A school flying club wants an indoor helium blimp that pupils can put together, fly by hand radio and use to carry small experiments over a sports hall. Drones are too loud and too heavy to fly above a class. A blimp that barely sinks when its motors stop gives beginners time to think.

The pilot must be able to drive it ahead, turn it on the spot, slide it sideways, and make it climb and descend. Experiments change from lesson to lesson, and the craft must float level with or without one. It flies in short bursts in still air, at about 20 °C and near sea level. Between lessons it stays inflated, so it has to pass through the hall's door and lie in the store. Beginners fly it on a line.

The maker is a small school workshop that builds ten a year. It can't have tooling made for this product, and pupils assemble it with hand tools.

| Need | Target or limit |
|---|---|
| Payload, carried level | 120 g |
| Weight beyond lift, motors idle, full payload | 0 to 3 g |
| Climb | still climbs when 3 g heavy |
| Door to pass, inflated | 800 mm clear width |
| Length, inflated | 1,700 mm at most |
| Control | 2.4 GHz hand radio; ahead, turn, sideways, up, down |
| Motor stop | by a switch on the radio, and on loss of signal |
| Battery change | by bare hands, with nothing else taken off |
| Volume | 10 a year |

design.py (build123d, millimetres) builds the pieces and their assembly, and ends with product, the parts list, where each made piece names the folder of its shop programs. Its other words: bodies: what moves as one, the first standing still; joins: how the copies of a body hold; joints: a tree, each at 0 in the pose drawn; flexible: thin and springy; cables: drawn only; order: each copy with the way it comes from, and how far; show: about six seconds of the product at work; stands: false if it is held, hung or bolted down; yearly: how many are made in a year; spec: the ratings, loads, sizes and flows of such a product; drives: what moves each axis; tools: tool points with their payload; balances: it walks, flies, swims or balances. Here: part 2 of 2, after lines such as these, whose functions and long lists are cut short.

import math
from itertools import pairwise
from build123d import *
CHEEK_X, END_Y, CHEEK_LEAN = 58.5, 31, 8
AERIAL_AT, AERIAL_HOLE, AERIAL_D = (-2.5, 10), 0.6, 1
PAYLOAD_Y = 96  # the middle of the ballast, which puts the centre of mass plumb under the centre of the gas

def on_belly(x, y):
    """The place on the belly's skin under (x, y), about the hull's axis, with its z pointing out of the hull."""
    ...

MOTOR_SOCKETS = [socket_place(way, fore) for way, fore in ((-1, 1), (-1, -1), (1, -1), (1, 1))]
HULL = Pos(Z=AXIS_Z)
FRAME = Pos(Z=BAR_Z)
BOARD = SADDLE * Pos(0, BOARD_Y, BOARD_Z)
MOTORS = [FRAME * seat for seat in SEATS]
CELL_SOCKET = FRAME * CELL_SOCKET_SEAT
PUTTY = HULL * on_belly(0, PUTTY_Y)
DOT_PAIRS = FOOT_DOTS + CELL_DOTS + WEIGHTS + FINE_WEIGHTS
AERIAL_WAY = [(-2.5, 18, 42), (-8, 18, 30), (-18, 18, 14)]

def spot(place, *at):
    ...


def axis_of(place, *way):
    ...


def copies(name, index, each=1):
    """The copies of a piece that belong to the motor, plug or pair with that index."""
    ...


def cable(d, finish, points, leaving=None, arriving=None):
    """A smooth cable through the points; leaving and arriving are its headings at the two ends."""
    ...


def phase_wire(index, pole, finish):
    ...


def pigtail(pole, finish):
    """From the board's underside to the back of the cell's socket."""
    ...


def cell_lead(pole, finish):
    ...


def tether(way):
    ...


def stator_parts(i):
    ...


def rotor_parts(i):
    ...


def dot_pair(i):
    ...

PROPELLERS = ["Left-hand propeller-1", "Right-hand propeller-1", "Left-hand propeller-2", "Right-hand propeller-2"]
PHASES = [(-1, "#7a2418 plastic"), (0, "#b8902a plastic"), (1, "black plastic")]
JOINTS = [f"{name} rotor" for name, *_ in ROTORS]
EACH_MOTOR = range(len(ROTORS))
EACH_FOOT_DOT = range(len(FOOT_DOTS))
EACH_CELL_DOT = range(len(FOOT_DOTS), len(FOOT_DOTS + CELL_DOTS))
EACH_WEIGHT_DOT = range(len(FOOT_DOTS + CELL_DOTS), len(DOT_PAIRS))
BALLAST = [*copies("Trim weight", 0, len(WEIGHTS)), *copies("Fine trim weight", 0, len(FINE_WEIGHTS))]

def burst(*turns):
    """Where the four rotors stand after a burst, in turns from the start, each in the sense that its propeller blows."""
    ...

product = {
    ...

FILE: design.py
    "joins": [
        ["Motor frame-1", "Saddle-1", "glue"],  # epoxy
        ["Clip seal-1", "Neck clip-1", "glue"],
        ["Neck clip-1", "Upper panel-1", "clamp"],  # the neck is drawn flat through the rib and the seal that crimp it
        *[[f"Hook dot-{i + 1}", "Saddle-1", "glue"] for i in (*EACH_FOOT_DOT, *EACH_CELL_DOT)],
        *[[f"Loop dot-{i + 1}", "Lower panel-1", "glue"] for i in (*EACH_FOOT_DOT, *EACH_WEIGHT_DOT)],
        *[[f"Loop dot-{i + 1}", "Cell-1", "glue"] for i in EACH_CELL_DOT],
        *[[f"Hook dot-{i + 1}", weight, "glue"] for i, weight in zip(EACH_WEIGHT_DOT, BALLAST)],
        ["Trim putty-1", "Lower panel-1", "glue"],  # it sticks by itself
        *[[f"Motor socket-{i + 1}", "Flight controller-1", "solder"] for i in EACH_MOTOR],
        ["Cell socket-1", "Motor frame-1", "glue"],
        # the plugs hold by their contacts' springs and a friction latch, and are pulled by hand
        *[[f"Motor plug-{i + 1}", f"Motor socket-{i + 1}", "press"] for i in EACH_MOTOR],
        ["Cell plug-1", "Cell socket-1", "press"],
        *[[PROPELLERS[i], f"Motor shaft-{i + 1}", "press"] for i in EACH_MOTOR],
    ],
    "joints": [{"name": joint, "type": "hinge", "on": "hull", "moves": joint, "at": list(motor.position), "axis": list(axis_of(motor, 0, 0, 1))}
               for joint, motor in zip(JOINTS, MOTORS)],
    # 2.22 mN m an ampere: 1.35 A steady, and 1.7 A at full throttle on a charged cell, which turns the propeller at 9,600 rpm for
    # 0.39 N. The winding then loses 1.6 and 2.6 W, and the base reaches about 50 and 70 C, on a seat that bears 90.
    # The inner pair drives and steers. One end rotor pulls the craft sideways; both together cancel sideways and lift up to 11 g,
    # or hold 2 g on the spot with 0.07 N each. Run backward they press down with about half; idle, the craft sinks slowly
    "drives": [{"joint": JOINTS[i], "by": [f"Stator stack-{i + 1}", f"Rotor ring-{i + 1}"], "rated": 0.0027, "peak": 0.0035,
                "speed": 57600, "brake": False} for i in EACH_MOTOR],
    # a payload takes the place of the weights, on their hook-and-loop dots, so that the craft still floats level
    "tools": [{"on": "Lower panel-1", "at": list((HULL * on_belly(0, PAYLOAD_Y)).position), "payload_kg": 0.12}],
    # Rails
    #   VBAT  the cell, 3.7 V (3.0 to 4.2), good for 9 A, where its protection board opens; through the A30 plug, an AWG 22 pigtail
    #         soldered in at J1 and the shunt R1, to the bridges and their processors U5 to U8. Four motors at full throttle
    #         take 6.3 A from a full cell and 5.4 A from a half-spent one, which they pull down to 3.2 V
    #   +5V   booster U10, from 2 V of VBAT on, 0.07 A of 0.5; or USB-C J6 through a diode, for setting up only: the booster's
    #         rectifier keeps USB from the motors and the cell, which is charged off the craft
    #   +3V3  regulator U4, from +5V, 0.07 A of 0.5: processor U1, gyro U2, receiver U3, current amplifier U9
    # Motors, held by their own windings to 1.8 A each on a full cell, on three AWG 26 phase wires and a JST PH plug of 2 A;
    # timed by back voltage, with no encoder or brake. A jammed rotor gives no back voltage, and its controller stops it
    #   left end U5 and J2, left inner U6 and J3, right inner U7 and J4, right end U8 and J5
    # Sensors: the gyro, the cell's voltage divider and the shunt lie on the board; the receiver's aerial is soldered in at J7
    # Stop: the hand radio's arm switch, or loss of its signal, turns all bridges off; the cell's plug is the hard disconnect
    "cables": [
        *[phase_wire(i, pole, finish) for i in EACH_MOTOR for pole, finish in PHASES],
        *[lead(pole, finish) for lead in (pigtail, cell_lead) for pole, finish in ((0.5, "red plastic"), (-0.5, "black plastic"))],
        cable(AERIAL_D, "grey plastic", [spot(BOARD, *AERIAL_AT), *[FRAME.position + Vector(at) for at in AERIAL_WAY]]),
        tether(-1),
        tether(1),
    ],
    "order": [
        {"put": ["Motor frame-1"]},
        *[step for i in (1, 2, 0, 3) for step in (
            {"put": stator_parts(i) + rotor_parts(i), "from": list(axis_of(MOTORS[i], 0, 0, 1)), "travel": 15},
            {"put": copies("Motor screw", i, 3), "from": list(axis_of(MOTORS[i], 0, 0, -1)), "travel": 2 * CHEEK_X + 30})],
        {"put": ["Lead sleeve-1"], "from": [0, 1, 0], "travel": 30},  # it comes shrunk on the left end motor's leads
        {"put": ["Saddle-1"], "from": [0, 0, 1], "travel": 15},
        {"group": "controller", "steps": [
            {"put": ["Flight controller-1"]},
            {"put": copies("Motor socket", 0, 4), "from": [0, 0, 1], "travel": 10},
            {"put": copies("Grommet", 0, 2), "from": [0, 0, 1], "travel": 10}]},
        {"put": ["@controller"], "from": [0, 0, 1], "travel": 25},
        {"put": copies("Board screw", 0, 2), "from": [0, 0, 1], "travel": 15},
        {"put": ["Cell socket-1"], "from": [0, 1, 0], "travel": 20},
        *[{"put": copies("Motor plug", i), "from": list(axis_of(MOTOR_SOCKETS[i], 1, 0, 0)), "travel": 5} for i in EACH_MOTOR],
        *[{"put": dot_pair(i), "from": [0, 0, 1], "travel": 15} for i in EACH_FOOT_DOT],
        *[{"put": dot_pair(i), "from": [0, 0, -1], "travel": 15} for i in EACH_CELL_DOT],
        {"group": "envelope", "steps": [
            {"put": ["Lower panel-1", "Upper panel-1"]},
            {"group": "clip", "steps": [
                {"put": ["Neck clip-1"]},
                {"put": ["Clip seal-1"], "from": [0, 1, 0], "travel": 15}]},  # stuck into the groove of the opened clip
            {"put": ["@clip"], "from": [0, -1, 0], "travel": 25}]},  # opened, laid over the neck and snapped shut
        {"put": ["@envelope"], "from": [0, 0, 1], "travel": 60},
        *[{"put": pieces, "from": list(axis_of(DOT_PAIRS[i], 0, 0, 1)), "travel": 10}
          for i, weight in zip(EACH_WEIGHT_DOT, BALLAST) for pieces in (dot_pair(i), [weight])],
        *[{"put": [PROPELLERS[i]], "from": list(axis_of(MOTORS[i], 0, 0, 1)), "travel": 12} for i in EACH_MOTOR],
        {"put": ["Cell-1"], "from": [0, 0, -1], "travel": 60},  # it comes off the same way, to be charged
        {"put": ["Trim putty-1"], "from": list(axis_of(PUTTY, 0, 0, 1)), "travel": 10},
        {"put": ["Cell plug-1"], "from": list(axis_of(CELL_SOCKET, 1, 0, 0)), "travel": 5},
    ],
    "show": [
        {"light": True, "seconds": 0.5},
        {"move": burst(0, 4, 4, 0), "seconds": 1.5},  # ahead
        {"move": burst(0, 7, 4, 0), "seconds": 1},  # turn to the right
        {"move": burst(0, 7, 4, 3), "seconds": 1},  # slide to the right
        {"move": burst(3, 7, 4, 3), "seconds": 1},  # slide to the left
        {"move": burst(7, 7, 4, 7), "seconds": 1},  # climb on the spot
        {"move": burst(10, 10, 7, 10), "seconds": 1},  # climb and go ahead
    ],
    # The hull's helium lifts 254 g at 20 C and sea level, against film 68, clip 9.5, gondola with leads 47, cell 8.5, dots 2.7
    # and ballast 120. With weaker gas, and as it leaks, weights come off
    "spec": {"grams": 256, "volts": 3.7},
}
